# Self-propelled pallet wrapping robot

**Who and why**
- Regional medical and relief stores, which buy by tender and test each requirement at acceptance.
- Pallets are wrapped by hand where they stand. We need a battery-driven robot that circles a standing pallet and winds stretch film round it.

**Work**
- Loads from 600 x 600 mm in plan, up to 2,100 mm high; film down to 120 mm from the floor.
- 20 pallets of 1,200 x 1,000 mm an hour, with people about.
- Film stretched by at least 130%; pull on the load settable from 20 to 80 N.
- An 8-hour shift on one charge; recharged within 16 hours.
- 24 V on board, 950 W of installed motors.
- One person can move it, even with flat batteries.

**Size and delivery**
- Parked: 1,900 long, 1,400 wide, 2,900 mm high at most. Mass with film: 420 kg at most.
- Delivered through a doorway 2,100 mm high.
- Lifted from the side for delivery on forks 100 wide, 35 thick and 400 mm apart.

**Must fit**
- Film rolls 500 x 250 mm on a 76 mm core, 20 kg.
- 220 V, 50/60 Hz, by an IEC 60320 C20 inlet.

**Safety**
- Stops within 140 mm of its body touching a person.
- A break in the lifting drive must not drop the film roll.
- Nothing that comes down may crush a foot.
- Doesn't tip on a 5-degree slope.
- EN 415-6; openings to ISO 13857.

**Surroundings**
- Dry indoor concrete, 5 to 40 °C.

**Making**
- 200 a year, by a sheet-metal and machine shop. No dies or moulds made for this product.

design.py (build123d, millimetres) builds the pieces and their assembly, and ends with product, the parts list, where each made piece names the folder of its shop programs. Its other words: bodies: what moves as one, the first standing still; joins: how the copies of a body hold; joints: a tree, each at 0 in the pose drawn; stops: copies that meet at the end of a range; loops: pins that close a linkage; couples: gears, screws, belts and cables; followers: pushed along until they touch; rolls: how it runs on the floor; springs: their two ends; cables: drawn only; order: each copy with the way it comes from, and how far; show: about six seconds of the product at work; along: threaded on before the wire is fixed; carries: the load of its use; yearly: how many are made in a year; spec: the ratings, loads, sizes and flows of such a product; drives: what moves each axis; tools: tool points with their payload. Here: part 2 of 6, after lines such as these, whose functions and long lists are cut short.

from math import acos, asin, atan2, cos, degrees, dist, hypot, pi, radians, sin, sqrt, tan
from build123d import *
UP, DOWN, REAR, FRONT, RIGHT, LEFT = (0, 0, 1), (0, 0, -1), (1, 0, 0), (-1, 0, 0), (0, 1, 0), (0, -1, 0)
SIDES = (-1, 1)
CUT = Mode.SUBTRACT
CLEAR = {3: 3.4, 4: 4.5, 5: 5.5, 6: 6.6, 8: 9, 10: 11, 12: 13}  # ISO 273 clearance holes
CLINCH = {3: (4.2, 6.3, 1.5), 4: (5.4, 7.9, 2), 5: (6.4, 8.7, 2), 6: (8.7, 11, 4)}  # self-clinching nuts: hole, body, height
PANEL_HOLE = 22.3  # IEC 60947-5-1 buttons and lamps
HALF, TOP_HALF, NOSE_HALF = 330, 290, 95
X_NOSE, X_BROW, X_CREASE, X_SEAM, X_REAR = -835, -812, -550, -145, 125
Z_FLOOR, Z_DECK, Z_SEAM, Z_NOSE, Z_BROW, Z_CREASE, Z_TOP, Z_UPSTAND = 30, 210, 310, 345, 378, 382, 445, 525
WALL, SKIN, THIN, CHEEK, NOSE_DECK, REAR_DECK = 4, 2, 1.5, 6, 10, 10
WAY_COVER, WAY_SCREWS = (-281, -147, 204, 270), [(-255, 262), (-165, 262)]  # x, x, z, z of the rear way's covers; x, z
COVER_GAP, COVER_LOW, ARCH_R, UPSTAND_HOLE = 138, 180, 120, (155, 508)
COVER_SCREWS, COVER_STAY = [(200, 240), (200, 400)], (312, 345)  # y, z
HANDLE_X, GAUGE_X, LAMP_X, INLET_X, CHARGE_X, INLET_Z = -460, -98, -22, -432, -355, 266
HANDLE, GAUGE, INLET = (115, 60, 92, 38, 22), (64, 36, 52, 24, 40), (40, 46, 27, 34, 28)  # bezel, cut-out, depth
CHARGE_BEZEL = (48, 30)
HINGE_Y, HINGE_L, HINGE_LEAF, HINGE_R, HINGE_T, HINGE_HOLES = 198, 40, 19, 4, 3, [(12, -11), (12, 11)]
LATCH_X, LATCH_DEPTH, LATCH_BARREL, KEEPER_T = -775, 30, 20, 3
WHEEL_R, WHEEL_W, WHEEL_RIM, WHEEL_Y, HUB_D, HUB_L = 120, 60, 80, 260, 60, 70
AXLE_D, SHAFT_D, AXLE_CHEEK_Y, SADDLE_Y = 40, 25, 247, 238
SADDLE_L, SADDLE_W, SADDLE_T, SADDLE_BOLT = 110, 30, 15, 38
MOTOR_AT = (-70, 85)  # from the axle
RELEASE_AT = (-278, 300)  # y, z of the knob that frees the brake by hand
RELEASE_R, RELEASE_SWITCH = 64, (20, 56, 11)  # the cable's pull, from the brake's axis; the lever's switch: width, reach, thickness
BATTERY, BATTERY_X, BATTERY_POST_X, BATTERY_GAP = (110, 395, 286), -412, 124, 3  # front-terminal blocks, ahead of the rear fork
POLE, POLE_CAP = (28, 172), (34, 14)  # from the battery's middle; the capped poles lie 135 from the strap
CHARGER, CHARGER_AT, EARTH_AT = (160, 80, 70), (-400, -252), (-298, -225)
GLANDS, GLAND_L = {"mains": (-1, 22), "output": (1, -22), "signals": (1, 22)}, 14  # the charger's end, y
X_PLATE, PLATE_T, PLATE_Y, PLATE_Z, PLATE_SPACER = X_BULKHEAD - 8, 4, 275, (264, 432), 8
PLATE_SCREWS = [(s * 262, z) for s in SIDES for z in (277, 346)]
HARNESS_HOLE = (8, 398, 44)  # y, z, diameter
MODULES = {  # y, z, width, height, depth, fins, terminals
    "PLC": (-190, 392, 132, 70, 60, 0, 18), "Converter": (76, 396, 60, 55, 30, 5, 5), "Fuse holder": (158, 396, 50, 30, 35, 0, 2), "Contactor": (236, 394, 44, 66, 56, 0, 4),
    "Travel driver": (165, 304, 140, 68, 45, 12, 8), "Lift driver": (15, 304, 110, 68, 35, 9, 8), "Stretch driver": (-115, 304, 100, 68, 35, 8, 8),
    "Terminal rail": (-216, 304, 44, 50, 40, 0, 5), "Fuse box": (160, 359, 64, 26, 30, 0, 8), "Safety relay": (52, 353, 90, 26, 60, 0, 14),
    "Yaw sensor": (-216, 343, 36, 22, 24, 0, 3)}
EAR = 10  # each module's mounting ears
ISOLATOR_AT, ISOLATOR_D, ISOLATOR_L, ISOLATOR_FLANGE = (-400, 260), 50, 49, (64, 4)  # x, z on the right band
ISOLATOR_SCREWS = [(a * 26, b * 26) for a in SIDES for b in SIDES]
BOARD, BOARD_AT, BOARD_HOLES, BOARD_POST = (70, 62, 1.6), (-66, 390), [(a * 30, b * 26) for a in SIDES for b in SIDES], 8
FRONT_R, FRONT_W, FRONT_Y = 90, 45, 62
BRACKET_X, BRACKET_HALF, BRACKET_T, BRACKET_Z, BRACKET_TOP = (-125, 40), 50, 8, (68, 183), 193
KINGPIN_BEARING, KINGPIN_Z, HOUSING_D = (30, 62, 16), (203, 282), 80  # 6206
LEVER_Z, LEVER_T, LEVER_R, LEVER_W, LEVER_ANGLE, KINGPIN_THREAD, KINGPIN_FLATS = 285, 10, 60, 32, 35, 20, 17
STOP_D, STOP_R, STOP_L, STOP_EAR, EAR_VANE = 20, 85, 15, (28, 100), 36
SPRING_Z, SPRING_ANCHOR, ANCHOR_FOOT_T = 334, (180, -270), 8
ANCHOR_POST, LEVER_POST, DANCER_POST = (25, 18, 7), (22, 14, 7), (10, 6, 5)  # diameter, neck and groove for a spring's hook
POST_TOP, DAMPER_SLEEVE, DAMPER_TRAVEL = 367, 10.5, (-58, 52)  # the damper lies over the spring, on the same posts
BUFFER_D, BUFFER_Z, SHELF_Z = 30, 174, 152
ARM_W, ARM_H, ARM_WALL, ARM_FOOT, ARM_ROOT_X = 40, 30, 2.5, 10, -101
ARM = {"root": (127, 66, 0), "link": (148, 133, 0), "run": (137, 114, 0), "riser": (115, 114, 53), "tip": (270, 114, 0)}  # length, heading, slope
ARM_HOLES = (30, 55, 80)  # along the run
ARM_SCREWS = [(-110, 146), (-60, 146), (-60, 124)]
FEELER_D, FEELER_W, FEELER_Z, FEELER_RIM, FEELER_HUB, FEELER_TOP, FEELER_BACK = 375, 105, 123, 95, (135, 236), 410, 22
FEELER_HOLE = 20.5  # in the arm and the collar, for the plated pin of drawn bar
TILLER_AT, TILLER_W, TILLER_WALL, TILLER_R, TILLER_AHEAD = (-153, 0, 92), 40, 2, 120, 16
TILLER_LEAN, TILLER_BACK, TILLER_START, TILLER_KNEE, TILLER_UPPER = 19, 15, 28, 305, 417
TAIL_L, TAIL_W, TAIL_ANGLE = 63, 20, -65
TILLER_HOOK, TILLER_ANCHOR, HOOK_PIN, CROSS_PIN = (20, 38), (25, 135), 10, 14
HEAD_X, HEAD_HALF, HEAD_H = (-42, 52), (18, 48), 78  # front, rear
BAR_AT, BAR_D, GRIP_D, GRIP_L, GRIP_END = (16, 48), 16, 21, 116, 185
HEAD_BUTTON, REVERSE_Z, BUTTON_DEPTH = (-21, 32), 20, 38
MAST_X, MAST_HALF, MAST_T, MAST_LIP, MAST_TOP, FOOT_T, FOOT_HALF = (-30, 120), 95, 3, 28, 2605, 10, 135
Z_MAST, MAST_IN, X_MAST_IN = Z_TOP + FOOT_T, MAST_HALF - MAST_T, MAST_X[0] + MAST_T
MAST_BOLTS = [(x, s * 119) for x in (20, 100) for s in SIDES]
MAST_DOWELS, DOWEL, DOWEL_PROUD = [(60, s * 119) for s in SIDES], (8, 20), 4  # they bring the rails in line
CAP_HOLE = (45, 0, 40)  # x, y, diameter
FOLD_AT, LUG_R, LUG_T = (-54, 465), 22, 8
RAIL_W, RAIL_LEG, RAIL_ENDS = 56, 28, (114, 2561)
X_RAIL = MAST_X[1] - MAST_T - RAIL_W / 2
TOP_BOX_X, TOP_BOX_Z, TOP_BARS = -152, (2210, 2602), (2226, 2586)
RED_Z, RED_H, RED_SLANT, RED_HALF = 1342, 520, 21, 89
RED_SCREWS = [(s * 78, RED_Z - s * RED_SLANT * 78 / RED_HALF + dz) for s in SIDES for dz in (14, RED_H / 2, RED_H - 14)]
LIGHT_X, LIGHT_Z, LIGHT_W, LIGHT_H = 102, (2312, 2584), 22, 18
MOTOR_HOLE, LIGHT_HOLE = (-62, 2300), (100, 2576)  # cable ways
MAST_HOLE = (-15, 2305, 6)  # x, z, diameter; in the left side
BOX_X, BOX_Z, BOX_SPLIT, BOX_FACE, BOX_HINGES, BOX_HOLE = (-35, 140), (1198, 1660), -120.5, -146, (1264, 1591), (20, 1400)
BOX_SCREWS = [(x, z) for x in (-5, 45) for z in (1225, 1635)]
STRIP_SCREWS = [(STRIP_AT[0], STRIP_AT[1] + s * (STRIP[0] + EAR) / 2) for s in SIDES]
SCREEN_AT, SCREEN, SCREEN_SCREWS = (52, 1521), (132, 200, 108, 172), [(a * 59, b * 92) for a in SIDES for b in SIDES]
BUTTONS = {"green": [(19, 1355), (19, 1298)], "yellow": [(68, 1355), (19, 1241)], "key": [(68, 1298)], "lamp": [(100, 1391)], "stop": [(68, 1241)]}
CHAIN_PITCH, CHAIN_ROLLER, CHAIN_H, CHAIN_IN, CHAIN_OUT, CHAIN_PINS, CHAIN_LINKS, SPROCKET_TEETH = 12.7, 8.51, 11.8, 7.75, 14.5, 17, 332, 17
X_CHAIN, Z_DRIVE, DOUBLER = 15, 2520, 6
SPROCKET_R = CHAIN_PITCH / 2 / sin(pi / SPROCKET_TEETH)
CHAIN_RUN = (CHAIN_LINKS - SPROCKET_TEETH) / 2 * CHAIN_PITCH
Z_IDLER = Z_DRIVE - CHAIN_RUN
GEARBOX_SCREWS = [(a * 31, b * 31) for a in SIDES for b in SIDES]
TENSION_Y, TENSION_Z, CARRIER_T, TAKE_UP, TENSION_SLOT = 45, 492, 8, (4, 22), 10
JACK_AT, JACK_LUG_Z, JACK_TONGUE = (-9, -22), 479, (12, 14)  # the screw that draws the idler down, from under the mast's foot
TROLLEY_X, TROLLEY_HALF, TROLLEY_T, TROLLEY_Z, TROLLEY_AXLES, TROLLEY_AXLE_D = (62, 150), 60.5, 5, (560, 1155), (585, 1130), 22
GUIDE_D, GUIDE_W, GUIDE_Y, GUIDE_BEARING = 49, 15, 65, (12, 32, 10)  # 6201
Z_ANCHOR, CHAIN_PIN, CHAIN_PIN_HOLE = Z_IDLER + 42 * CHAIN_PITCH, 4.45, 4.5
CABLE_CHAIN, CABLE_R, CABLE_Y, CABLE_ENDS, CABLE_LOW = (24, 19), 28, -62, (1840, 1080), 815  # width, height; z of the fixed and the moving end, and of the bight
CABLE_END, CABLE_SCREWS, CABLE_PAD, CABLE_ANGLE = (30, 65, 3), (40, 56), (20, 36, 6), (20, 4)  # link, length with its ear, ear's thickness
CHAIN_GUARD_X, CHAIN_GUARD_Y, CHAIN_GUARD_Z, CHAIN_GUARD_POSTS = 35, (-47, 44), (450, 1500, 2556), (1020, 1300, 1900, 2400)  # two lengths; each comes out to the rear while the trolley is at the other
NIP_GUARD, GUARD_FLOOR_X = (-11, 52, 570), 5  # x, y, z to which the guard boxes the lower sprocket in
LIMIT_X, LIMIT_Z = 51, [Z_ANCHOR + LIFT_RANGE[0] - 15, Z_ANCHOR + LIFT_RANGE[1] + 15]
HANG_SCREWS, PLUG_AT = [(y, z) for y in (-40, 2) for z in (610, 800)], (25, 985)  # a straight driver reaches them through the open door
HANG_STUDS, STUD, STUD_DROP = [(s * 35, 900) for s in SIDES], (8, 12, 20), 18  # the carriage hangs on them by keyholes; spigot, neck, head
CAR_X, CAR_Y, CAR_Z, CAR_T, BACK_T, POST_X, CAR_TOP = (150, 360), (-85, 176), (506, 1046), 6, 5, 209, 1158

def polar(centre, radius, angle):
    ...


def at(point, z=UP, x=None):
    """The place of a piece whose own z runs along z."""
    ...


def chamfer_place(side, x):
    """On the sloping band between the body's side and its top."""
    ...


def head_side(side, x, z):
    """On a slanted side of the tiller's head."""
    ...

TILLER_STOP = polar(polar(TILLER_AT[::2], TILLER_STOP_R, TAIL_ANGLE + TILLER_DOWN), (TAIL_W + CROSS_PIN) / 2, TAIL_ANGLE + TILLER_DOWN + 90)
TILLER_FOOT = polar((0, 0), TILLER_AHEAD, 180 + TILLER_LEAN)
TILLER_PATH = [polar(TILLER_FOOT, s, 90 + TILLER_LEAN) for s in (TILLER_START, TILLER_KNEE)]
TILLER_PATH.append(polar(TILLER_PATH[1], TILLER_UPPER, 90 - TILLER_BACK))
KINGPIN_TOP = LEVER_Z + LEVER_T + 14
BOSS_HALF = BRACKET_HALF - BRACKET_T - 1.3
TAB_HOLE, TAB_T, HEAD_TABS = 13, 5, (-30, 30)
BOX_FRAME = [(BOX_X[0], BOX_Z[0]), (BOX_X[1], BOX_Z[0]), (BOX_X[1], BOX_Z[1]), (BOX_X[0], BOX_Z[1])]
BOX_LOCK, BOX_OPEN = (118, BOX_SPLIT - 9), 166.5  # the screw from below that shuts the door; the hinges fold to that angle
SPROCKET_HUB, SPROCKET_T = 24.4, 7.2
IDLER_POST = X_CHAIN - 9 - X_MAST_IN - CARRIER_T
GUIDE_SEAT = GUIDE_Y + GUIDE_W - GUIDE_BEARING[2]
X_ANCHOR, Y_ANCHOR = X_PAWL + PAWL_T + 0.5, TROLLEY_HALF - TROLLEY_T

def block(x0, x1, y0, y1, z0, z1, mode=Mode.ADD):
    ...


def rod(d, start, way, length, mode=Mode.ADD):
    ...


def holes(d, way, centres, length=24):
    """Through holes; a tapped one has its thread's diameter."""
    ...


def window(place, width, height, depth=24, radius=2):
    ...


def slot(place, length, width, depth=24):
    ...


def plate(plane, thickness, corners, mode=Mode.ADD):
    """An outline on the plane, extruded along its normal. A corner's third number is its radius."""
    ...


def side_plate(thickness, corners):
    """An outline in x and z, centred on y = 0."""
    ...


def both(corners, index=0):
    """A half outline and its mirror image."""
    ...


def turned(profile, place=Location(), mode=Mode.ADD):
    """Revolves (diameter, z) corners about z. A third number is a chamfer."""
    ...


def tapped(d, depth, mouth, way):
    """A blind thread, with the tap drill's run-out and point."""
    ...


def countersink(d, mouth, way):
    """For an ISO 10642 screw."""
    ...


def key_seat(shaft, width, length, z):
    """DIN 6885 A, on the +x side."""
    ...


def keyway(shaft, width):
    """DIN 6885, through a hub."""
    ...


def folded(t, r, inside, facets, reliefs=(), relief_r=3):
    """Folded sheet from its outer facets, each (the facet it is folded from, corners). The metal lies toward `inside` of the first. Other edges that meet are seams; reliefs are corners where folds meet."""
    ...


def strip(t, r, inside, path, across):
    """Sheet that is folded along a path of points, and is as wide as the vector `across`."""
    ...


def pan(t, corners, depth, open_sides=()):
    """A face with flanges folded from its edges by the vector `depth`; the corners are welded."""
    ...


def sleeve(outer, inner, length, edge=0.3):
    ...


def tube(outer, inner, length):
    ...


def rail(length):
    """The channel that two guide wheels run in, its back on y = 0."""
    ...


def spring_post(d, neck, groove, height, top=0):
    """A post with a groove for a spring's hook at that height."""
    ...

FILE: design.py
def rear_cover():
    """The right one."""
    rise = [(HALF, Z_CREASE), (TOP_HALF, Z_TOP), (TOP_HALF, Z_UPSTAND)]
    front, back = [(X_SEAM, HALF, Z_DECK - 3), *[(X_SEAM, y, z) for y, z in rise]], [(X_REAR, HALF, COVER_LOW), *[(X_REAR, y, z) for y, z in rise]]
    facets = [(k - 1 if k else None, [front[k], back[k], back[k + 1], front[k + 1]]) for k in range(3)]
    facets += [(0, [*back, (X_REAR, COVER_GAP, Z_UPSTAND), (X_REAR, COVER_GAP, COVER_LOW)]),
               (0, [front[0], front[1], (X_SEAM, HALF - 30, Z_CREASE - 15), (X_SEAM, HALF - 30, Z_DECK + 12)])]
    with BuildPart() as cover:
        folded(SKIN, SKIN, (0, 0, 0), facets)
        holes(2 * ARCH_R, RIGHT, [(0, HALF, WHEEL_R + 4)])
        holes(CLEAR[6], REAR, [(X_REAR, y, z) for y, z in COVER_SCREWS])
        holes(8, REAR, [(X_REAR, *UPSTAND_HOLE)])
        holes(CLEAR[5], REAR, [(X_SEAM, *COVER_STAY)], 10)
    return cover.part


def make_right_cover():
    return rear_cover()


def make_left_cover():
    right = rear_cover()
    with BuildPart() as cover:
        add(right)
        mirror(about=Plane.XZ, mode=Mode.REPLACE)
        window(chamfer_place(-1, GAUGE_X), *GAUGE[2:4])
        holes(PANEL_HOLE, Plane(chamfer_place(-1, 0)).z_dir, [chamfer_place(-1, LAMP_X).position])
        holes(PANEL_HOLE, REAR, [(X_REAR, *RELEASE_AT)], 10)
    return cover.part


def make_way_cover():
    """Shuts an end of the rear fork's way. Its sign says to lift only with the mast lowered and the carriage off."""
    x0, x1, z0, z1 = WAY_COVER
    with BuildPart() as cover:
        side_plate(SKIN, [(x0, z0, 4), (x1, z0, 4), (x1, z1, 4), (x0, z1, 4)])
        holes(CLEAR[4], RIGHT, [(x, 0, z) for x, z in WAY_SCREWS])
    return cover.part


def snap_in(sizes, panel, bezel, recess=0):
    """A bought fitting that clips into its cut-out by two barbed arms."""
    length, height, cut_l, cut_h, depth = sizes
    with BuildPart() as fitting:
        with BuildSketch():
            RectangleRounded(length, height, 3)
        extrude(amount=bezel)
        with BuildSketch():
            RectangleRounded(cut_l - 6, cut_h - 0.4, 2)
        extrude(amount=-depth)
        for s in SIDES:
            arm = [(cut_l / 2 - 1.4, 0), (cut_l / 2 - 0.2, 0), (cut_l / 2 - 0.2, -panel - 0.1), (cut_l / 2 + 0.5, -panel - 0.1), (cut_l / 2 - 0.6, -panel - 9), (cut_l / 2 - 1.4, -panel - 9)]
            plate(Plane.XZ.offset(-5), 10, [(s * x, z) for x, z in arm])
        if recess:
            window(Pos(0, 0, bezel), cut_l - 10, cut_h - 5, 2 * recess)
    return fitting.part


def make_handle():
    return snap_in(HANDLE, SKIN, 3, HANDLE[4])


def make_battery_gauge():
    return snap_in(GAUGE, SKIN, 4, 1)


def make_mains_inlet():
    body, width, height = snap_in(INLET, WALL, 5), INLET[0] - 4, INLET[1] - 4
    with BuildPart() as inlet:
        add(body)
        block(-width / 2, width / 2, -height / 2, height / 2 - 10, 5, 8)  # flap
        rod(9, (-width / 2, height / 2 - 4, 7), REAR, width)  # its hinge
    return inlet.part


def hinge_leaf(side, knuckles):
    """Half of a bought butt hinge that lies on z = 0, with its pin along y."""
    with BuildPart() as leaf:
        block(side * (HINGE_R + 0.5), side * HINGE_LEAF, -HINGE_L / 2, HINGE_L / 2, 0, HINGE_T)
        for y0, y1 in knuckles:
            rod(2 * HINGE_R - 0.2, (0, y0, HINGE_R), RIGHT, y1 - y0)
            block(0, side * (HINGE_R + 1), y0, y1, 1, HINGE_T)
        rod(4 if side > 0 else 4.1, (0, -HINGE_L / 2, HINGE_R), RIGHT, HINGE_L, Mode.ADD if side > 0 else CUT)
        holes(CLEAR[4], UP, [(side * u, v, 0) for u, v in HINGE_HOLES])
    return leaf.part


def make_fixed_leaf():
    return hinge_leaf(1, [(-HINGE_L / 2, -9), (9, HINGE_L / 2)])


def make_moving_leaf():
    return hinge_leaf(-1, [(-8.9, 8.9)])


def make_latch_barrel():
    with BuildPart() as barrel:
        turned([(10.1, 2.5), (20, 2.5, 1), (20, 0), (16, 0), (16, -LATCH_BARREL), (10.1, -LATCH_BARREL)])
    return barrel.part


def make_latch_stud():
    """Its cross bar lies under the keeper."""
    under = -LATCH_DEPTH - KEEPER_T
    with BuildPart() as stud:
        turned([(0, 2), (10, 2), (10, -LATCH_BARREL), (6, -LATCH_BARREL), (6, under), (0, under)])
        block(-0.8, 0.8, -4, 4, -1, 2, CUT)
        with BuildSketch(Plane.XY.offset(under)):
            SlotOverall(14.5, 6, rotation=90)
        extrude(amount=-4)
    return stud.part


def strut_half(d, length):
    """Half of the gas spring or the damper: its eye at the origin, its body along x."""
    with BuildPart() as half:
        rod(16, (0, 0, -4.75), UP, 9.5)
        block(0, 20, -4, 4, -4, 4)
        rod(d, (20, 0, 0), REAR, length)
        holes(10.1, UP, [(0, 0, 0)])
        if d > 8:
            rod(8.1, (25, 0, 0), REAR, length, CUT)
    return half.part


def make_strut_tube():
    return strut_half(18, 235)


def make_strut_rod():
    return strut_half(8, 238)


def make_damper_tube():
    return strut_half(18, 225)


def make_damper_rod():
    return strut_half(8, 165)


# Drive axle and wheels

def make_transaxle():
    """Gearcase with differential, axle tubes with their feet, and motor, about the axle."""
    motor = lambda y: (MOTOR_AT[0], y, MOTOR_AT[1])
    with BuildPart() as axle:
        rod(AXLE_D - 2, (0, 4 - WHEEL_Y, 0), RIGHT, 2 * WHEEL_Y - 8)
        turned([(0, 104), (70, 104), (150, 125, 4), (150, 185, 4), (70, 210), (0, 210)], at((0, 0, 0), RIGHT), Mode.ADD)
        rod(116, motor(115), RIGHT, 70)
        turned([(0, -80), (100, -80, 4), (100, 115), (0, 115)], at(motor(0), RIGHT))
        for s in SIDES:
            block(-SADDLE_L / 2, SADDLE_L / 2, s * SADDLE_Y - SADDLE_W / 2, s * SADDLE_Y + SADDLE_W / 2, -AXLE_D / 2, AXLE_D / 2)
            holes(CLEAR[10], UP, [(a * SADDLE_BOLT, s * SADDLE_Y, 0) for a in SIDES], AXLE_D)
            rod(SHAFT_D + 0.1, (0, s * WHEEL_Y, 0), (0, -s, 0), 90, CUT)
    return axle.part


def make_parking_brake():
    width, reach, thickness = RELEASE_SWITCH
    with BuildPart() as brake:
        turned([(0, 0), (88, 0), (88, 42, 3), (0, 42)])
        block(-6, 6, 40, RELEASE_R + 6, 14, 18)  # hand release
        block(-width / 2, width / 2, 40, reach, 14 - thickness, 14)  # its switch, which opens as the lever leaves it
        block(-6, 6, 40, RELEASE_R + 6, 35, 39)  # the ear that holds the cable's sheath
        holes(CLEAR[5], UP, [(0, RELEASE_R, 37)])
    return brake.part


def make_release_knob():
    """Pulled and turned, it holds the brake's release lever by a Bowden cable."""
    return panel_device([(28, 0), (28, 3), (10, 3), (10, 11), (28, 13), (28, 20, 2), (0, 20)], 32)


def make_half_shaft():
    with BuildPart() as shaft:
        turned([(0, -85), (SHAFT_D, -85), (SHAFT_D, -3.5), (34, -3.5), (34, 0), (SHAFT_D, 0), (SHAFT_D, HUB_L - 0.5, 1), (0, HUB_L - 0.5)])
        key_seat(SHAFT_D, 8, 50, HUB_L / 2)
        holes(8, UP, [(0, 0, HUB_L)], 44)
    return shaft.part


def tyre(outer, rim, width, edge):
    with BuildPart() as part:
        rod(2 * outer, (0, 0, 0), UP, width)
        fillet(part.edges().filter_by(GeomType.CIRCLE), edge)
        rod(2 * rim, (0, 0, 0), UP, width, CUT)
    return part.part


def make_rear_tyre():
    return tyre(WHEEL_R, WHEEL_RIM, WHEEL_W, 9)


def make_rear_wheel():
    rim = 2 * WHEEL_RIM
    with BuildPart() as wheel:
        turned([(SHAFT_D, 0, 0.5), (HUB_D, 0), (HUB_D, 22), (rim - 14, 22), (rim - 10, 1), (rim, 1), (rim, WHEEL_W - 1), (rim - 10, WHEEL_W - 1),
                (rim - 16, 34), (HUB_D + 6, 34), (HUB_D, HUB_L), (SHAFT_D, HUB_L)])
        keyway(SHAFT_D, 8)
    return wheel.part


def make_hub_cap():
    with BuildPart() as cap:
        rod(HUB_D, (0, 0, 0), UP, CHEEK)
        countersink(8, (0, 0, CHEEK), DOWN)
        holes(6.5, UP, [(0, s * 20, 0) for s in SIDES])
    return cap.part


def spoked_centre(rim, z0, z1, hub, hub_z, windows):
    """A bought wheel's centre with five windows and its ball bearings, for a 20 mm axle."""
    middle = (z0 + z1) / 2
    with BuildPart() as centre:
        turned([(20.1, hub_z[0]), (hub, hub_z[0], 2), (hub, middle - 4), (2 * rim - 20, middle - 4), (2 * rim - 10, z0), (2 * rim, z0), (2 * rim, z1),
                (2 * rim - 10, z1), (2 * rim - 20, middle + windows[2]), (hub, middle + windows[2]), (hub, hub_z[1], 2), (20.1, hub_z[1])])
        holes(windows[1], UP, [(*polar((0, 0), windows[0], 90 + 72 * k), middle) for k in range(5)], 100)
    return centre.part


def make_front_tyre():
    return tyre(FRONT_R, 70, FRONT_W, 8)


def make_front_wheel():
    return spoked_centre(70, 1, FRONT_W - 1, 46, (0, FRONT_W), (43, 26, 14))


def make_feeler_tyre():
    rim = 2 * FEELER_RIM
    with BuildPart() as part:
        with BuildSketch(Plane.XZ) as section:
            Polygon(*[(d / 2, z) for d, z in [(rim, 14), (rim + 56, 0), (FEELER_D, 3), (FEELER_D, FEELER_W - 3), (rim + 56, FEELER_W), (rim, FEELER_W - 14)]], align=None)
            fillet(section.vertices().group_by(Axis.X)[-1], 12)
            fillet([v for v in section.vertices() if abs(v.X - FEELER_RIM - 28) < 0.1], 50)
        revolve(axis=Axis.Z)
    return part.part


def make_feeler_wheel():
    return spoked_centre(FEELER_RIM, 12, FEELER_W - 12, 64, [z - FEELER_Z for z in FEELER_HUB], (59, 32, 22))


# Electrics in the body

def module_screws(name):
    y, z, width, *_ = MODULES[name]
    return [(y + s * (width + EAR) / 2, z) for s in SIDES]


def make_electrical_plate():
    with BuildPart() as part:
        plate(Plane.YZ, PLATE_T, both([(PLATE_Y, PLATE_Z[0], 4), (PLATE_Y, PLATE_Z[1], 4)]))
        holes(HARNESS_HOLE[2], REAR, [(0, *HARNESS_HOLE[:2])])
        holes(CLEAR[6], REAR, [(0, y, z) for y, z in PLATE_SCREWS])
        holes(4, REAR, [(0, y, z) for name in MODULES for y, z in module_screws(name)])
        holes(3, REAR, [(0, BOARD_AT[0] + u, BOARD_AT[1] + v) for u, v in BOARD_HOLES])
    return part.part


def module(width, height, depth, fins, terminals):
    """A bought unit on z = 0, with two mounting ears, cooling fins and a row of screw terminals."""
    with BuildPart() as unit:
        block(-width / 2, width / 2, -height / 2, height / 2, 0, depth)
        block(-width / 2 - EAR, width / 2 + EAR, -height / 2, height / 2, 0, 2)
        holes(CLEAR[4], UP, [(s * (width + EAR) / 2, 0, 0) for s in SIDES])
        block(-width / 2, width / 2, height / 2 - 12, height / 2, depth - 12, depth, CUT)
        with Locations((0, height / 2 - 6, depth - 10)):
            with GridLocations(width / terminals, 0, terminals, 1):
                Cylinder(3, 4)
        if fins:
            with Locations((0, -6, depth)):
                with GridLocations(width / (fins + 1), 0, fins, 1):
                    Box(width / (fins + 1) / 2, height - 12, 16, mode=CUT)
    return unit.part


def make_charger():
    """Potted in a finned case; its leads leave through glands."""
    length, width, height = CHARGER
    with BuildPart() as charger:
        block(-length / 2, length / 2, -width / 2, width / 2, 0, height)
        block(-length / 2 - EAR, length / 2 + EAR, -width / 2, width / 2, 0, 2)
        holes(CLEAR[4], UP, [(s * (length + EAR) / 2, 0, 0) for s in SIDES])
        with Locations((0, 0, height)):
            with GridLocations(0, 10, 1, 7):
                Box(length, 5, 16, mode=CUT)
        for end, y in GLANDS.values():
            rod(15, (end * length / 2, y, height / 2), (end, 0, 0), GLAND_L)
    return charger.part


def make_isolator():
    """Its flange on z = 0, the knob outside and the round body behind."""
    side, t = ISOLATOR_FLANGE
    with BuildPart() as switch:
        plate(Plane.XY, t, [(*c, 5) for c in both([(side / 2, -side / 2), (side / 2, side / 2)])])
        turned([(0, -ISOLATOR_L), (ISOLATOR_D, -ISOLATOR_L, 2), (ISOLATOR_D, 0), (44, 0), (44, 14, 2), (0, 14)])
        block(-5, 5, -20, 20, 14, 28)
        holes(6, REAR, [(0, 12, 21)])  # for a padlock
        holes(CLEAR[4], UP, [(u, v, 0) for u, v in ISOLATOR_SCREWS])
    return switch.part


def make_earth_lug():
    with BuildPart() as lug:
        rod(10, (0, 0, 0), UP, 1)
        block(0, 10, -2, 2, 0, 1)
        rod(4.5, (9, 0, 2.25), REAR, 10)
        holes(4.3, UP, [(0, 0, 0)])
    return lug.part


def grommet(d, length):
    """Its flange on z = 0; the lip snaps in behind the wall."""
    with BuildPart() as part:
        turned([(d - 3, 1.5, 0.5), (d + 6, 1.5, 0.5), (d + 6, 0), (d, 0), (d, -length), (d + 2, -length), (d - 1, -length - 2), (d - 3, -length - 2)])
    return part.part


def make_cap_plug():
    ring = grommet(CAP_HOLE[2], MAST_T)
    with BuildPart() as plug:
        add(ring)
        rod(CAP_HOLE[2], (0, 0, 0), UP, 1.5)
    return plug.part


def make_relay_board():
    with BuildPart() as board:
        block(-BOARD[0] / 2, BOARD[0] / 2, -BOARD[1] / 2, BOARD[1] / 2, 0, BOARD[2])
        holes(3.2, UP, [(u, v, 0) for u, v in BOARD_HOLES])
    return board.part


def make_battery():
    length, width, height = BATTERY
    with BuildPart() as battery:
        with BuildSketch():
            RectangleRounded(length, width, 6)
        extrude(amount=height)
        for s in SIDES:
            rod(POLE_CAP[0], (s * POLE[0], POLE[1], height), UP, POLE_CAP[1])
    return battery.part


# Steering bracket and feeler arm, about the kingpin's axis

def steering_cheek(arm_screws):
    (x0, x1), (z0, z1), pivot = BRACKET_X, BRACKET_Z, TILLER_AT[::2]
    with BuildPart() as cheek:
        side_plate(BRACKET_T, [(x0, z1), (x1, z1), (x1, z0, 22), (pivot[0] - 22, z0, 18), (pivot[0] - 22, pivot[1] + 26, 18), (x0, pivot[1] + 26, 4)])
        holes(25.3, RIGHT, [(0, 0, FRONT_R)])
        holes(16.2, RIGHT, [TILLER_AT])
        holes(CROSS_PIN + 0.2, RIGHT, [(x, 0, z) for x, z in (TILLER_STOP, TILLER_ANCHOR)])
        if arm_screws:
            holes(8, RIGHT, [(x, 0, z) for x, z in arm_screws])
    return cheek.part


def make_left_cheek():
    return steering_cheek([])


def make_right_cheek():
    return steering_cheek(ARM_SCREWS)


def make_steering_top():
    (x0, x1), half, reach = BRACKET_X, STOP_EAR[0] / 2, STOP_EAR[1]
    ear = [(-EAR_VANE, BRACKET_HALF, 4), (-EAR_VANE, reach, 4), (half, reach, 4), (half, BRACKET_HALF, 4)]  # meets a stop under the deck
    with BuildPart() as top:
        plate(Plane.XY, BRACKET_TOP - BRACKET_Z[1], both([(x0, BRACKET_HALF), *ear, (x1, BRACKET_HALF)], 1))
        holes(KINGPIN_BEARING[0] + 0.3, UP, [(0, 0, 0)])
    return top.part


def make_steering_front():
    with BuildPart() as front:
        plate(Plane.YZ, BRACKET_T, both([(BRACKET_HALF - BRACKET_T, SHELF_Z), (BRACKET_HALF - BRACKET_T, BRACKET_Z[1])]))
        holes(8, REAR, [(0, 0, BUFFER_Z)])
    return front.part


def make_buffer_shelf():
    with BuildPart() as shelf:
        plate(Plane.XY, CHEEK, both([(0, BRACKET_HALF), (-22, BRACKET_HALF, 4)], 1))
    return shelf.part


def make_cross_pin():
    return tube(CROSS_PIN, 0, 2 * BRACKET_HALF)


def make_front_axle():
    end = FRONT_Y + FRONT_W + 0.4
    with BuildPart() as axle:
        turned([(0, -end), (19.95, -end, 0.5), (19.95, -FRONT_Y), (25, -FRONT_Y), (25, FRONT_Y), (19.95, FRONT_Y), (19.95, end, 0.5), (0, end)])
        for s in SIDES:
            tapped(8, 16, (0, 0, s * end), (0, 0, -s))
    return axle.part


def make_axle_washer():
    with BuildPart() as washer:
        rod(40, (0, 0, 0), UP, WALL)
        holes(CLEAR[8], UP, [(0, 0, 0)])
    return washer.part


def make_kingpin():
    """Hollow, for the tiller's lead."""
    d, low, shoulder = KINGPIN_BEARING[0], BRACKET_Z[1], KINGPIN_Z[1] - 0.5
    with BuildPart() as pin:
        turned([(10, low), (d, low, 0.5), (d, BRACKET_TOP), (38, BRACKET_TOP), (38, KINGPIN_Z[0]), (d, KINGPIN_Z[0]), (d, shoulder, 1), (KINGPIN_THREAD - 2.4, shoulder),
                (KINGPIN_THREAD - 2.4, shoulder + 3.15), (KINGPIN_THREAD, shoulder + 3.15), (KINGPIN_THREAD, KINGPIN_TOP, 1), (10, KINGPIN_TOP)])
        for s in SIDES:
            block(-15, 15, s * KINGPIN_FLATS / 2, s * 15, LEVER_Z, KINGPIN_TOP, CUT)
    return pin.part


def make_kingpin_spacer():
    return sleeve(38, KINGPIN_BEARING[0] + 0.5, KINGPIN_Z[1] - KINGPIN_Z[0] - 2 * KINGPIN_BEARING[2])


def make_steering_lever():
    with BuildPart() as lever:
        with BuildSketch():
            Circle(21)
            with Locations((LEVER_R / 2, 0)):
                SlotCenterToCenter(LEVER_R, LEVER_W)
        extrude(amount=LEVER_T)
        with BuildSketch():
            Circle(KINGPIN_THREAD / 2 + 0.15)
            Rectangle(30, KINGPIN_FLATS + 0.2, mode=Mode.INTERSECT)
        extrude(amount=LEVER_T, mode=CUT)
    return lever.part


def make_lever_post():
    return spring_post(*LEVER_POST, *[z - LEVER_Z - LEVER_T for z in (SPRING_Z, POST_TOP)])


def arm_cuts(name):
    """Mitre and bevel at the start and the end of one of the arm's tubes: each halves the turn to its neighbour."""
    names, (_, heading, slope) = list(ARM), ARM[name]
    k = names.index(name)
    start = ((heading - ARM[names[k - 1]][1]) / 2, (slope - ARM[names[k - 1]][2]) / 2) if k else (heading - 90, 0)
    end = ((heading - ARM[names[k + 1]][1]) / 2, (slope - ARM[names[k + 1]][2]) / 2) if names[k + 1:] else (0, 0)
    return start, end


def arm_tube(name):
    length = ARM[name][0]
    with BuildPart() as part:
        with BuildSketch(Plane.YZ.offset(-ARM_W)):
            RectangleRounded(ARM_W, ARM_H, 1.6 * ARM_WALL)
            RectangleRounded(ARM_W - 2 * ARM_WALL, ARM_H - 2 * ARM_WALL, 0.6 * ARM_WALL, mode=CUT)
        extrude(amount=length + 2 * ARM_W)
        for x, (mitre, bevel), keep in zip((0, length), arm_cuts(name), (Keep.TOP, Keep.BOTTOM)):
            split(bisect_by=Plane((x, 0, 0), z_dir=(1, -tan(radians(mitre)), -tan(radians(bevel)))), keep=keep)
        if name == "tip":
            holes(FEELER_HOLE, UP, [(length - FEELER_BACK, 0, 0)], 2 * ARM_H)
        if name == "run":
            holes(CLEAR[8], UP, [(x, 0, 0) for x in ARM_HOLES], 2 * ARM_H)
    return part.part


def make_arm_root():
    return arm_tube("root")


def make_arm_link():
    return arm_tube("link")


def make_arm_run():
    return arm_tube("run")


def make_arm_riser():
    return arm_tube("riser")


def make_arm_tip():
    return arm_tube("tip")


def make_arm_foot():
    with BuildPart() as foot:
        side_plate(ARM_FOOT, [(BRACKET_X[0] - 3, BRACKET_TOP + 3, 2), (-46, BRACKET_TOP + 3, 4), (-46, 108, 4), (BRACKET_X[0] - 3, 132, 4)])
        for x, z in ARM_SCREWS:
            countersink(8, (x, ARM_FOOT / 2, z), LEFT)
    return foot.part


def make_arm_end():
    with BuildPart() as end:
        plate(Plane.YZ, BRACKET_T, [(*c, 4) for c in both([(ARM_W / 2 + 4, -ARM_H / 2 - 4), (ARM_W / 2 + 4, ARM_H / 2 + 4)])])
        holes(8, REAR, [(0, 0, 0)])
    return end.part


def make_feeler_pin():
    length = FEELER_TOP - FEELER_HUB[0]
    with BuildPart() as pin:
        turned([(0, 0), (20, 0, 0.5), (20, length, 1), (0, length)])
        tapped(8, 16, (0, 0, 0), UP)
    return pin.part


def make_feeler_collar():
    with BuildPart() as collar:
        turned([(FEELER_HOLE, 0, 0.5), (50, 0, 1), (50, 14, 2), (FEELER_HOLE, 14, 0.5)])
        rod(6, (0, 0, 7), REAR, 25, CUT)
    return collar.part


# Tiller, about its pivot

def make_tiller_tube():
    with BuildPart() as part:
        with BuildLine(Plane.XZ) as path:
            FilletPolyline(*TILLER_PATH, radius=TILLER_R)
        with BuildSketch(Plane(path.line @ 0, x_dir=RIGHT, z_dir=path.line % 0)):
            RectangleRounded(TILLER_W, TILLER_W, 2.5 * TILLER_WALL)
            RectangleRounded(TILLER_W - 2 * TILLER_WALL, TILLER_W - 2 * TILLER_WALL, 1.5 * TILLER_WALL, mode=CUT)
        sweep(path=path.line)
    return part.part


def make_tiller_plate():
    on_tube = lambda s, ahead: polar(polar(TILLER_FOOT, s, 90 + TILLER_LEAN), ahead, 180 + TILLER_LEAN)
    with BuildPart() as part:
        with BuildSketch(Plane.XZ.offset(-CHEEK / 2)):
            Polygon(on_tube(68, -14), on_tube(68, 15), on_tube(-4, 19), (-8, -24), (24, -10), (TILLER_HOOK[0] + 12, TILLER_HOOK[1] + 4), (TILLER_HOOK[0] + 2, TILLER_HOOK[1] + 12), align=None)
            with Locations(Rot(0, 0, TAIL_ANGLE) * Pos(TAIL_L / 2, 0)):
                SlotCenterToCenter(TAIL_L, TAIL_W)
        extrude(amount=CHEEK)
        for d, (x, z) in ((28.3, (0, 0)), (HOOK_PIN + 0.2, TILLER_HOOK), (8, polar((0, 0), TAIL_L, TAIL_ANGLE))):
            holes(d, RIGHT, [(x, 0, z)])
    return part.part


def make_tiller_boss():
    return sleeve(28, 18, 2 * BOSS_HALF, 0.5)


def make_tiller_hook():
    return tube(HOOK_PIN, 0, TILLER_W + 2 * CHEEK)


def make_tiller_pin():
    groove = 2 * BRACKET_HALF + 0.2
    with BuildPart() as pin:
        turned([(0, 4), (25, 4, 1), (25, 0), (15.95, 0), (15.95, -groove), (12, -groove), (12, -groove - 1.5), (15.95, -groove - 1.5), (15.95, -groove - 5, 1), (0, -groove - 5)])
    return pin.part


def make_tiller_head():
    top, rear, button = HEAD_H - SKIN, HEAD_X[1] - SKIN - 1, Plane(head_side(-1, *HEAD_BUTTON))
    plan = both([tuple(head_side(1, x, 0).position)[:2] for x in (rear, HEAD_X[0])], 1)
    walls = [[(*a, 0), (*b, 0), (*b, top), (*a, top)] for a, b in zip(plan, plan[1:])]
    with BuildPart() as head:
        folded(SKIN, SKIN, (0, 0, SKIN), [(None, walls[1]), (0, walls[0]), (0, walls[2]), (0, [(*p, 0) for p in plan])])
        for s in SIDES:
            window(head_side(s, rear, HEAD_H), 3 * SKIN, 4 * SKIN, 10, 1)  # clears the cap's bend
            slot(head_side(s, *BAR_AT), BAR_D + 3, BAR_D + 0.3, 10)
        holes(PANEL_HOLE, button.z_dir, [button.origin], 10)
        holes(16, UP, [(0, 0, 0)], 10)
    return head.part


def make_tiller_cap():
    (x0, x1), (front, rear) = HEAD_X, HEAD_HALF
    top = both([(x0, front, HEAD_H), (x1 - 2.5 * SKIN, rear, HEAD_H), (x1, rear, HEAD_H)], 1)
    with BuildPart() as cap:
        folded(SKIN, SKIN, (0, 0, 0), [(None, top), (0, both([(x1, rear, HEAD_H), (x1, rear, 0)], 1))])
        holes(PANEL_HOLE, REAR, [(x1, 0, REVERSE_Z)], 10)  # reverse button
        holes(CLEAR[5], REAR, [(x1, y, SKIN + TAB_HOLE) for y in HEAD_TABS], 10)
    return cap.part


def make_cover_tab():
    """Welded on by its edge at y = 0, for a cover's M5 screw."""
    with BuildPart() as tab:
        plate(Plane.XY, TAB_T, both([(10, 0), (10, TAB_HOLE + 9, 4)]))
        holes(5, UP, [(0, TAB_HOLE, 0)])
    return tab.part


def make_grip_bar():
    return tube(BAR_D, BAR_D - 4, 2 * GRIP_END - 6)


def make_grip():
    with BuildPart() as grip:
        turned([(BAR_D - 0.5, 0), (GRIP_D + 4, 0), (GRIP_D + 4, 4), (GRIP_D, 7), (GRIP_D, GRIP_L, 2), (0, GRIP_L), (0, GRIP_L - 3), (BAR_D - 0.5, GRIP_L - 3)])
    return grip.part


# Mast

def make_mast():
    x0, x1 = MAST_X
    section = both([(x1, MAST_HALF - MAST_LIP, Z_MAST), (x1, MAST_HALF, Z_MAST), (x0, MAST_HALF, Z_MAST)], 1)
    with BuildPart() as mast:
        strip(MAST_T, MAST_T, (0, 0, 0), section, (0, 0, MAST_TOP - MAST_T - Z_MAST))
        window(at((x0, 0, RED_Z + RED_H / 2), REAR, RIGHT), 120, RED_H - 110, radius=15)  # service opening
        holes(30, REAR, [(x0, 0, Z_DRIVE), (x0, *MOTOR_HOLE)])
        holes(CLEAR[8], REAR, [(x0, y, Z_DRIVE + z) for y, z in GEARBOX_SCREWS])
        holes(CLINCH[4][0], REAR, [(x0, y, z) for y, z in RED_SCREWS])
        holes(CLEAR[8], REAR, [(x0, s * TENSION_Y, TENSION_Z) for s in SIDES])
        holes(MAST_HOLE[2], RIGHT, [(MAST_HOLE[0], -MAST_HALF, MAST_HOLE[1])], 8)
        holes(CLINCH[5][0], RIGHT, [(x, -MAST_HALF, z) for x, z in BOX_SCREWS])
        holes(30, RIGHT, [(BOX_HOLE[0], -MAST_HALF, BOX_HOLE[1])])
        holes(CLINCH[4][0], RIGHT, [(x, -MAST_HALF, z) for x, z in STRIP_SCREWS], 7)
        holes(8, RIGHT, [(LIGHT_HOLE[0], -MAST_HALF, LIGHT_HOLE[1])], 8)
        holes(CLEAR[4], RIGHT, [(LIMIT_X, MAST_HALF, z + s * 9) for z in LIMIT_Z for s in SIDES])
    return mast.part


def make_mast_rail():
    return rail(RAIL_ENDS[1] - Z_TOP - 0.3)

def make_mast_foot():
    (x, y), (reach, half), edge = JACK_AT, JACK_TONGUE, X_MAST_IN + 10
    tongue = [(edge, y + half, 3), (x + reach, y + half, 6), (x + reach, y - half, 6), (edge, y - half, 3)]
    outline = both([(MAST_X[0], FOOT_HALF, 5), (MAST_X[1], FOOT_HALF, 5), (MAST_X[1], MAST_IN), (edge, MAST_IN, 5)], 1)
    with BuildPart() as foot:
        plate(Plane.XY, FOOT_T, [*outline[:4], *tongue, *outline[4:]])
        holes(CLEAR[10], UP, [(*p, 0) for p in MAST_BOLTS])
        holes(DOWEL[0] + 0.2, UP, [(*p, 0) for p in MAST_DOWELS])
        holes(CLEAR[8], UP, [(x, y, 0)])
    return foot.part


def make_mast_cap():
    with BuildPart() as cap:
        plate(Plane.XY, MAST_T, both([(x, MAST_HALF, 2 * MAST_T) for x in MAST_X], 1))
        holes(CAP_HOLE[2], UP, [(*CAP_HOLE[:2], 0)])
    return cap.part


def make_mast_lug():
    foot, clear = Z_MAST - FOLD_AT[1], MAST_X[0] - FOLD_AT[0] - 2
    with BuildPart() as lug:
        side_plate(LUG_T, [(-18, -18, 16), (clear - 6, -18), (clear, foot), (56, foot), (56, 18, 12), (-18, 18, 16)])
        holes(12.4, RIGHT, [(0, 0, 0)])
    return lug.part


def make_motor_plate():
    with BuildPart() as part:
        plate(Plane.YZ, DOUBLER, [(*c, 5) for c in both([(80, -52), (80, 52)])])
        holes(30, REAR, [(0, 0, 0)])
        holes(CLEAR[8], REAR, [(0, y, z) for y, z in GEARBOX_SCREWS])
    return part.part


def make_cover_bar():
    half = MAST_HALF - THIN
    with BuildPart() as bar:
        block(-30, 0, -half, half, -6, 6)
        for s in SIDES:
            tapped(5, 12, (-22, s * half, 0), (0, -s, 0))
    return bar.part


def make_top_box():
    with BuildPart() as box:
        pan(THIN, both([(TOP_BOX_X, MAST_HALF, z) for z in TOP_BOX_Z], 1), (MAST_X[0] - TOP_BOX_X - 0.5, 0, 0))
        holes(CLEAR[5], RIGHT, [(MAST_X[0] - 22, 0, z) for z in TOP_BARS], 3 * MAST_HALF)
        for k in range(5):  # vents underneath
            slot(at((-95, 16 * k - 10, TOP_BOX_Z[0]), UP, REAR), 60, 6, 6)
    return box.part


def make_red_panel():
    with BuildPart() as panel:
        plate(Plane.YZ, THIN, [(s * RED_HALF, RED_Z - s * RED_SLANT + dz, 2) for s, dz in ((-1, 0), (1, 0), (1, RED_H), (-1, RED_H))])
        holes(CLEAR[4], REAR, [(0, y, z) for y, z in RED_SCREWS])
    return panel.part


def make_light_bar():
    with BuildPart() as light:
        plate(Plane.XY, LIGHT_Z[1] - LIGHT_Z[0], both([(LIGHT_W / 2, 0), (LIGHT_W / 2, -LIGHT_H, 8)]))
    return light.part


def make_light_end():
    with BuildPart() as end:
        turned([(0, 0), (14, 0), (14, 12, 3), (0, 12)])
    return end.part


def make_control_box():
    with BuildPart() as box:
        pan(SKIN, [(x, -MAST_HALF, z) for x, z in BOX_FRAME], (0, BOX_SPLIT + 0.25 + MAST_HALF, 0))
        holes(CLEAR[5], RIGHT, [(x, -MAST_HALF, z) for x, z in BOX_SCREWS], 10)
        holes(30, RIGHT, [(BOX_HOLE[0], -MAST_HALF, BOX_HOLE[1])], 10)
        holes(CLEAR[4], RIGHT, [(x, -MAST_HALF, z) for x, z in STRIP_SCREWS], 10)
        holes(CLINCH[4][0], REAR, [(BOX_X[0], BOX_SPLIT + u, z + v) for z in BOX_HINGES for u, v in HINGE_HOLES], 10)
    return box.part


def make_box_catch():
    with BuildPart() as catch:
        plate(Plane.XY, TAB_T, [(BOX_LOCK[0] + dx, y, 2) for dx, y in both([(12, BOX_LOCK[1] - 8), (12, -102)])])
        holes(5, UP, [(*BOX_LOCK, 0)])
    return catch.part


def make_control_door():
    with BuildPart() as door:
        pan(SKIN, [(x, BOX_FACE, z) for x, z in BOX_FRAME], (0, BOX_SPLIT - 0.25 - BOX_FACE, 0))
        window(at((SCREEN_AT[0], BOX_FACE, SCREEN_AT[1]), LEFT, REAR), *SCREEN[2:], 10)
        holes(CLEAR[3], RIGHT, [(SCREEN_AT[0] + u, BOX_FACE, SCREEN_AT[1] + v) for u, v in SCREEN_SCREWS], 10)
        holes(PANEL_HOLE, RIGHT, [(x, BOX_FACE, z) for places in BUTTONS.values() for x, z in places], 10)
        holes(CLINCH[4][0], REAR, [(BOX_X[0], BOX_SPLIT - u, z + v) for z in BOX_HINGES for u, v in HINGE_HOLES], 10)
        holes(CLEAR[5], UP, [(*BOX_LOCK, BOX_Z[0])], 10)
    return door.part


def make_touch_screen():
    width, height, cut_w, cut_h = SCREEN
    with BuildPart() as screen:
        with BuildSketch():
            RectangleRounded(width, height, 4)
        extrude(amount=8)
        window(Pos(0, 0, 8), 88, 156, 1.6, 1)
        with BuildSketch():
            RectangleRounded(cut_w - 1, cut_h - 1, 3)
        extrude(amount=-32)
        holes(3, UP, [(u, v, 0) for u, v in SCREEN_SCREWS], 12)
    return screen.part


def panel_device(head, depth=BUTTON_DEPTH, key=False):
    """A 22 mm button, lamp or switch with its contacts in the barrel, on a panel at z = 0."""
    with BuildPart() as device:
        turned([(0, -depth), (20, -depth), (20, -14), (22, -14), (22, 0), *head])
        if key:
            block(-1.2, 1.2, -10, 10, 8, 26)
    return device.part


def make_button():
    return panel_device([(30, 0), (30, 9, 1.5), (24, 9), (24, 8), (23, 8), (23, 11, 1), (0, 11)])


def make_key_switch():
    return panel_device([(29, 0), (29, 8, 1.5), (18, 8), (18, 11), (0, 11)], key=True)


def make_lamp():
    return panel_device([(28, 0), (28, 5), (24, 10), (14, 13), (0, 13.5)], 30)


def make_charge_lamp():
    body = panel_device([(22, 2), (18, 6), (0, 7)], 30)
    with BuildPart() as lamp:
        add(body)
        with BuildSketch():
            Ellipse(CHARGE_BEZEL[0] / 2, CHARGE_BEZEL[1] / 2)
        extrude(amount=2)
    return lamp.part


def make_stop_button():
    return panel_device([(30, 0), (30, 9), (22, 9), (22, 15), (46, 17), (46, 24), (38, 29), (0, 31)])


# Lift

def make_lift_gearmotor():
    """Size 040 worm gearbox with its motor hanging down; the flange faces +x at the origin."""
    with BuildPart() as gear:
        plate(Plane.YZ.offset(-10), 10, [(*c, 10) for c in both([(47, -47), (47, 47)])])
        rod(64, (-10, 0, 0), FRONT, 88)
        plate(Plane.YZ.offset(-92), 72, [(-50, -50, 8), (72, -50, 8), (72, 50, 20), (-50, 50, 8)])
        turned([(0, 50), (60, 50), (60, 62), (90, 62), (90, 72), (84, 72), (84, 232), (88, 232), (88, 268, 5), (0, 268)], at((-56, 40, 0), DOWN))
        rod(18.1, (0, 0, 0), FRONT, 80, CUT)
        holes(8, REAR, [(0, y, z) for y, z in GEARBOX_SCREWS], 20)
    return gear.part


def make_lift_shaft():
    """The gearbox's output, from the sprocket's teeth."""
    shoulder = SPROCKET_HUB
    with BuildPart() as shaft:
        flange = X_CHAIN - MAST_X[0] + DOUBLER
        turned([(0, -flange - 75), (18, -flange - 75), (18, 0.5 - flange), (24, 0.5 - flange), (24, -shoulder), (18, -shoulder), (18, SPROCKET_T / 2 - 0.5, 0.5), (0, SPROCKET_T / 2 - 0.5)])
        key_seat(18, 6, 22, -11)
        holes(6, UP, [(0, 0, 0)], 30)
    return shaft.part


def sprocket(bore, hub):
    tip, seat = SPROCKET_R + 2.6, CHAIN_ROLLER / 2 + 0.1
    with BuildPart() as wheel:
        with BuildSketch(Plane.XY.offset(-SPROCKET_T / 2)):
            Circle(tip)
            with PolarLocations(SPROCKET_R, SPROCKET_TEETH):
                Circle(seat, mode=CUT)
                Polygon((-1.8, 3.9), (-1.8, -3.9), (3, -5.8), (3, 5.8), align=None, mode=CUT)
        extrude(amount=SPROCKET_T)
        rod(45, (0, 0, SPROCKET_T / 2), DOWN, hub + SPROCKET_T / 2)
        holes(bore, UP, [(0, 0, 0)], 60)
        if bore == 18:
            keyway(bore, 6)
    return wheel.part


def make_drive_sprocket():
    return sprocket(18, SPROCKET_HUB)


def make_idler_sprocket():
    return sprocket(20.1, 7)


def make_idler_race():
    with BuildPart() as race:
        turned([(12, -9), (26, -9), (26, -7.1), (20, -7.1), (20, 3.7), (26, 3.7), (26, 6), (12, 6)])
    return race.part


def make_chain():
    """From the lower sprocket along x."""
    runs = [(k * CHAIN_PITCH, SPROCKET_R) for k in range(int(CHAIN_RUN / CHAIN_PITCH) + 1)]
    runs += [(CHAIN_RUN - x, -y) for x, y in runs]
    wraps = [polar((x, 0), SPROCKET_R, start + k * 360 / SPROCKET_TEETH) for x, start, count in ((0, 90, 8), (CHAIN_RUN, -90, 8)) for k in range(1, count + 1)]
    with BuildPart() as chain:
        for z in (-CHAIN_OUT / 2, CHAIN_IN / 2):
            with BuildSketch(Plane((CHAIN_RUN / 2, 0, z))):
                SlotCenterToCenter(CHAIN_RUN, 2 * SPROCKET_R + CHAIN_H)
                SlotCenterToCenter(CHAIN_RUN, 2 * SPROCKET_R - CHAIN_H, mode=CUT)
            extrude(amount=(CHAIN_OUT - CHAIN_IN) / 2)
        with Locations(*runs, *wraps):
            Cylinder(CHAIN_ROLLER / 2, CHAIN_IN)
        holes(CHAIN_PIN, UP, [(Z_ANCHOR - Z_IDLER, SPROCKET_R, 0)])
    return chain.part


def make_idler_carrier():
    rise, fall = TAKE_UP
    with BuildPart() as carrier:
        plate(Plane.YZ, CARRIER_T, both([(TENSION_Y + 13, Z_MAST + fall, 6), (TENSION_Y + 13, TENSION_Z + fall + 13, 6), (20, Z_IDLER + 45, 6)]))
        for s in SIDES:
            slot(at((0, s * TENSION_Y, TENSION_Z + (fall - rise) / 2), REAR, UP), rise + fall + TENSION_SLOT, TENSION_SLOT)
    return carrier.part


def make_tension_nut():
    """A slot nut; its round-ended oblong tongue, under z = 0, runs in the carrier's slot."""
    with BuildPart() as part:
        block(-7.5, 7.5, -7.5, 7.5, 0, 6)
        with BuildSketch():
            SlotOverall(13, TENSION_SLOT - 0.3)
        extrude(amount=-6)
        holes(8, UP, [(0, 0, 0)])
    return part.part


def make_jack_lug():
    with BuildPart() as lug:
        plate(Plane.XY, CARRIER_T, both([(X_MAST_IN + CARRIER_T - JACK_AT[0], 10), (10, 10, 4)], 1))
        holes(8, UP, [(0, 0, 0)])
    return lug.part


def make_idler_post():
    return sleeve(25, 12, IDLER_POST, 0.5)


def make_guard_post():
    with BuildPart() as post:
        rod(20, (0, 0, 0), UP, CHAIN_GUARD_X - X_MAST_IN)
        tapped(6, 12, (0, 0, CHAIN_GUARD_X - X_MAST_IN), DOWN)
    return post.part


def make_chain_guard():
    """The lower length. Its long flange parts the lift chain from the cable chain."""
    x, (y0, y1), (z0, z1, _) = CHAIN_GUARD_X + THIN, CHAIN_GUARD_Y, CHAIN_GUARD_Z
    deep, wide, high = NIP_GUARD
    face = [(wide, high), (wide, z0), (y0, z0), (y0, z1), (y1, z1), (y1, high)]
    floor = [(x, wide, z0), (x, y0, z0), (GUARD_FLOOR_X, y0, z0), (GUARD_FLOOR_X, wide, z0)]
    walls = [[(x, y, top), (x, y, z0), (GUARD_FLOOR_X, y, z0), (deep, y, z0 + GUARD_FLOOR_X - deep), (deep, y, top)] for y, top in ((wide, high), (y0, z1))]
    flanges = [(0, corners) for corners in (floor, *walls)]
    with BuildPart() as guard:
        folded(THIN, THIN, (0, 0, 0), [(None, [(x, *p) for p in face]), *flanges], [(x, *p) for p in face[1:3]], 6)
        holes(CLEAR[6], REAR, [(x, 0, z) for z in CHAIN_GUARD_POSTS[:2]])
    return guard.part


def make_upper_guard():
    x, (y0, y1), (_, z0, z1) = CHAIN_GUARD_X + THIN, CHAIN_GUARD_Y, CHAIN_GUARD_Z
    with BuildPart() as guard:
        strip(THIN, THIN, (0, 0, 0), [(x, y1, z0 + 1), (x, y0, z0 + 1), (NIP_GUARD[0], y0, z0 + 1)], (0, 0, z1 - z0 - 1))
        holes(CLEAR[6], REAR, [(x, 0, z) for z in CHAIN_GUARD_POSTS[2:]])
    return guard.part


def make_cable_chain_end():
    """The end link with its ear, on a face at z = 0; the links leave toward -x. Ties on the ear hold the leads."""
    (width, height), (link, length, ear) = CABLE_CHAIN, CABLE_END
    with BuildPart() as end:
        block(0, link, -width / 2, width / 2, 0, height)
        block(link, length, -width / 2, width / 2, 0, ear)
        block(0, link, ear - width / 2, width / 2 - ear, ear, height - 2, CUT)
        holes(CLEAR[4], UP, [(x, 0, 0) for x in CABLE_SCREWS], 2 * ear)
    return end.part


def make_cable_pad():
    (width, length, t), middle = CABLE_PAD, sum(CABLE_SCREWS) / 2
    with BuildPart() as pad:
        plate(Plane.XY, t, [(middle + x, y, 2) for x, y in both([(length / 2, -width / 2), (length / 2, width / 2)])])
        holes(4, UP, [(x, 0, 0) for x in CABLE_SCREWS])
    return pad.part


def make_cable_angle():
    """Its corner at the origin; one leg lies inside the trolley's flange, and the cable chain's end on the other."""
    (leg, t), length, middle = CABLE_ANGLE, CABLE_PAD[1], sum(CABLE_SCREWS) / 2
    with BuildPart() as angle:
        plate(Plane.XY.offset(middle - length / 2), length, [(0, 0), (leg, 0), (leg, t), (t, t), (t, leg), (0, leg)])
        holes(4, RIGHT, [(t - Y_ANCHOR - CABLE_Y, 0, z) for z in CABLE_SCREWS])
    return angle.part


def make_limit_switch():
    """Narrow, so that the trolley's flange and the chain anchor pass beside it unseen."""
    with BuildPart() as switch:
        block(-6, 6, -16, 16, 0, MAST_IN - TROLLEY_HALF + TROLLEY_T - 3)
        holes(4, UP, [(0, s * 9, 0) for s in SIDES], 20)
    return switch.part


def make_trolley():
    x0, x1 = TROLLEY_X
    with BuildPart() as trolley:
        strip(TROLLEY_T, TROLLEY_T, (0, 0, 0), both([(x0, TROLLEY_HALF, TROLLEY_Z[0]), (x1, TROLLEY_HALF, TROLLEY_Z[0])], 1), (0, 0, TROLLEY_Z[1] - TROLLEY_Z[0]))
        holes(TROLLEY_AXLE_D + 0.3, RIGHT, [(X_RAIL, 0, z) for z in TROLLEY_AXLES], 3 * TROLLEY_HALF)
        holes(CLEAR[8], REAR, [(x1, y, z) for y, z in HANG_SCREWS], 12)
        holes(STUD[0] + 0.2, REAR, [(x1, y, z) for y, z in HANG_STUDS], 12)
        window(at((x1, 4, (PLUG_AT[1] + Z_ANCHOR) / 2), REAR, RIGHT), 76, 130, 12, 8)
    return trolley.part


def make_hanging_stud():
    (spigot, neck, head), gap = STUD, BACK_T + 0.5
    with BuildPart() as stud:
        turned([(0, -TROLLEY_T - 2), (spigot, -TROLLEY_T - 2, 0.5), (spigot, 0), (neck, 0), (neck, gap), (head, gap, 1), (head, gap + 4, 1), (0, gap + 4)])
    return stud.part


def make_trolley_axle():
    d, end = GUIDE_BEARING[0], GUIDE_Y + GUIDE_W - 0.3
    half = [(d, end, 0.5), (d, GUIDE_SEAT), (17, GUIDE_SEAT), (17, GUIDE_Y - 1), (TROLLEY_AXLE_D, GUIDE_Y - 1)]
    with BuildPart() as axle:
        turned([(0, end), *both(half, 1), (0, -end)])
        for s in SIDES:
            tapped(5, 12, (0, 0, s * end), (0, 0, -s))
    return axle.part


def make_stop_pad():
    with BuildPart() as pad:
        Box(30, 2 * Y_ANCHOR, TROLLEY_T, align=(Align.CENTER, Align.CENTER, Align.MIN))
    return pad.part


def make_guide_wheel():
    """Its web lies between the bearing and the axle's shoulder, so it can't creep off."""
    _, seat, width = GUIDE_BEARING
    with BuildPart() as wheel:
        turned([(18, 0), (GUIDE_D, 0, 1.5), (GUIDE_D, GUIDE_W, 1.5), (seat - 0.1, GUIDE_W, 0.5), (seat - 0.1, GUIDE_W - width), (26, GUIDE_W - width),
                (26, GUIDE_W - width - 1), (18, GUIDE_W - width - 1)])
    return wheel.part
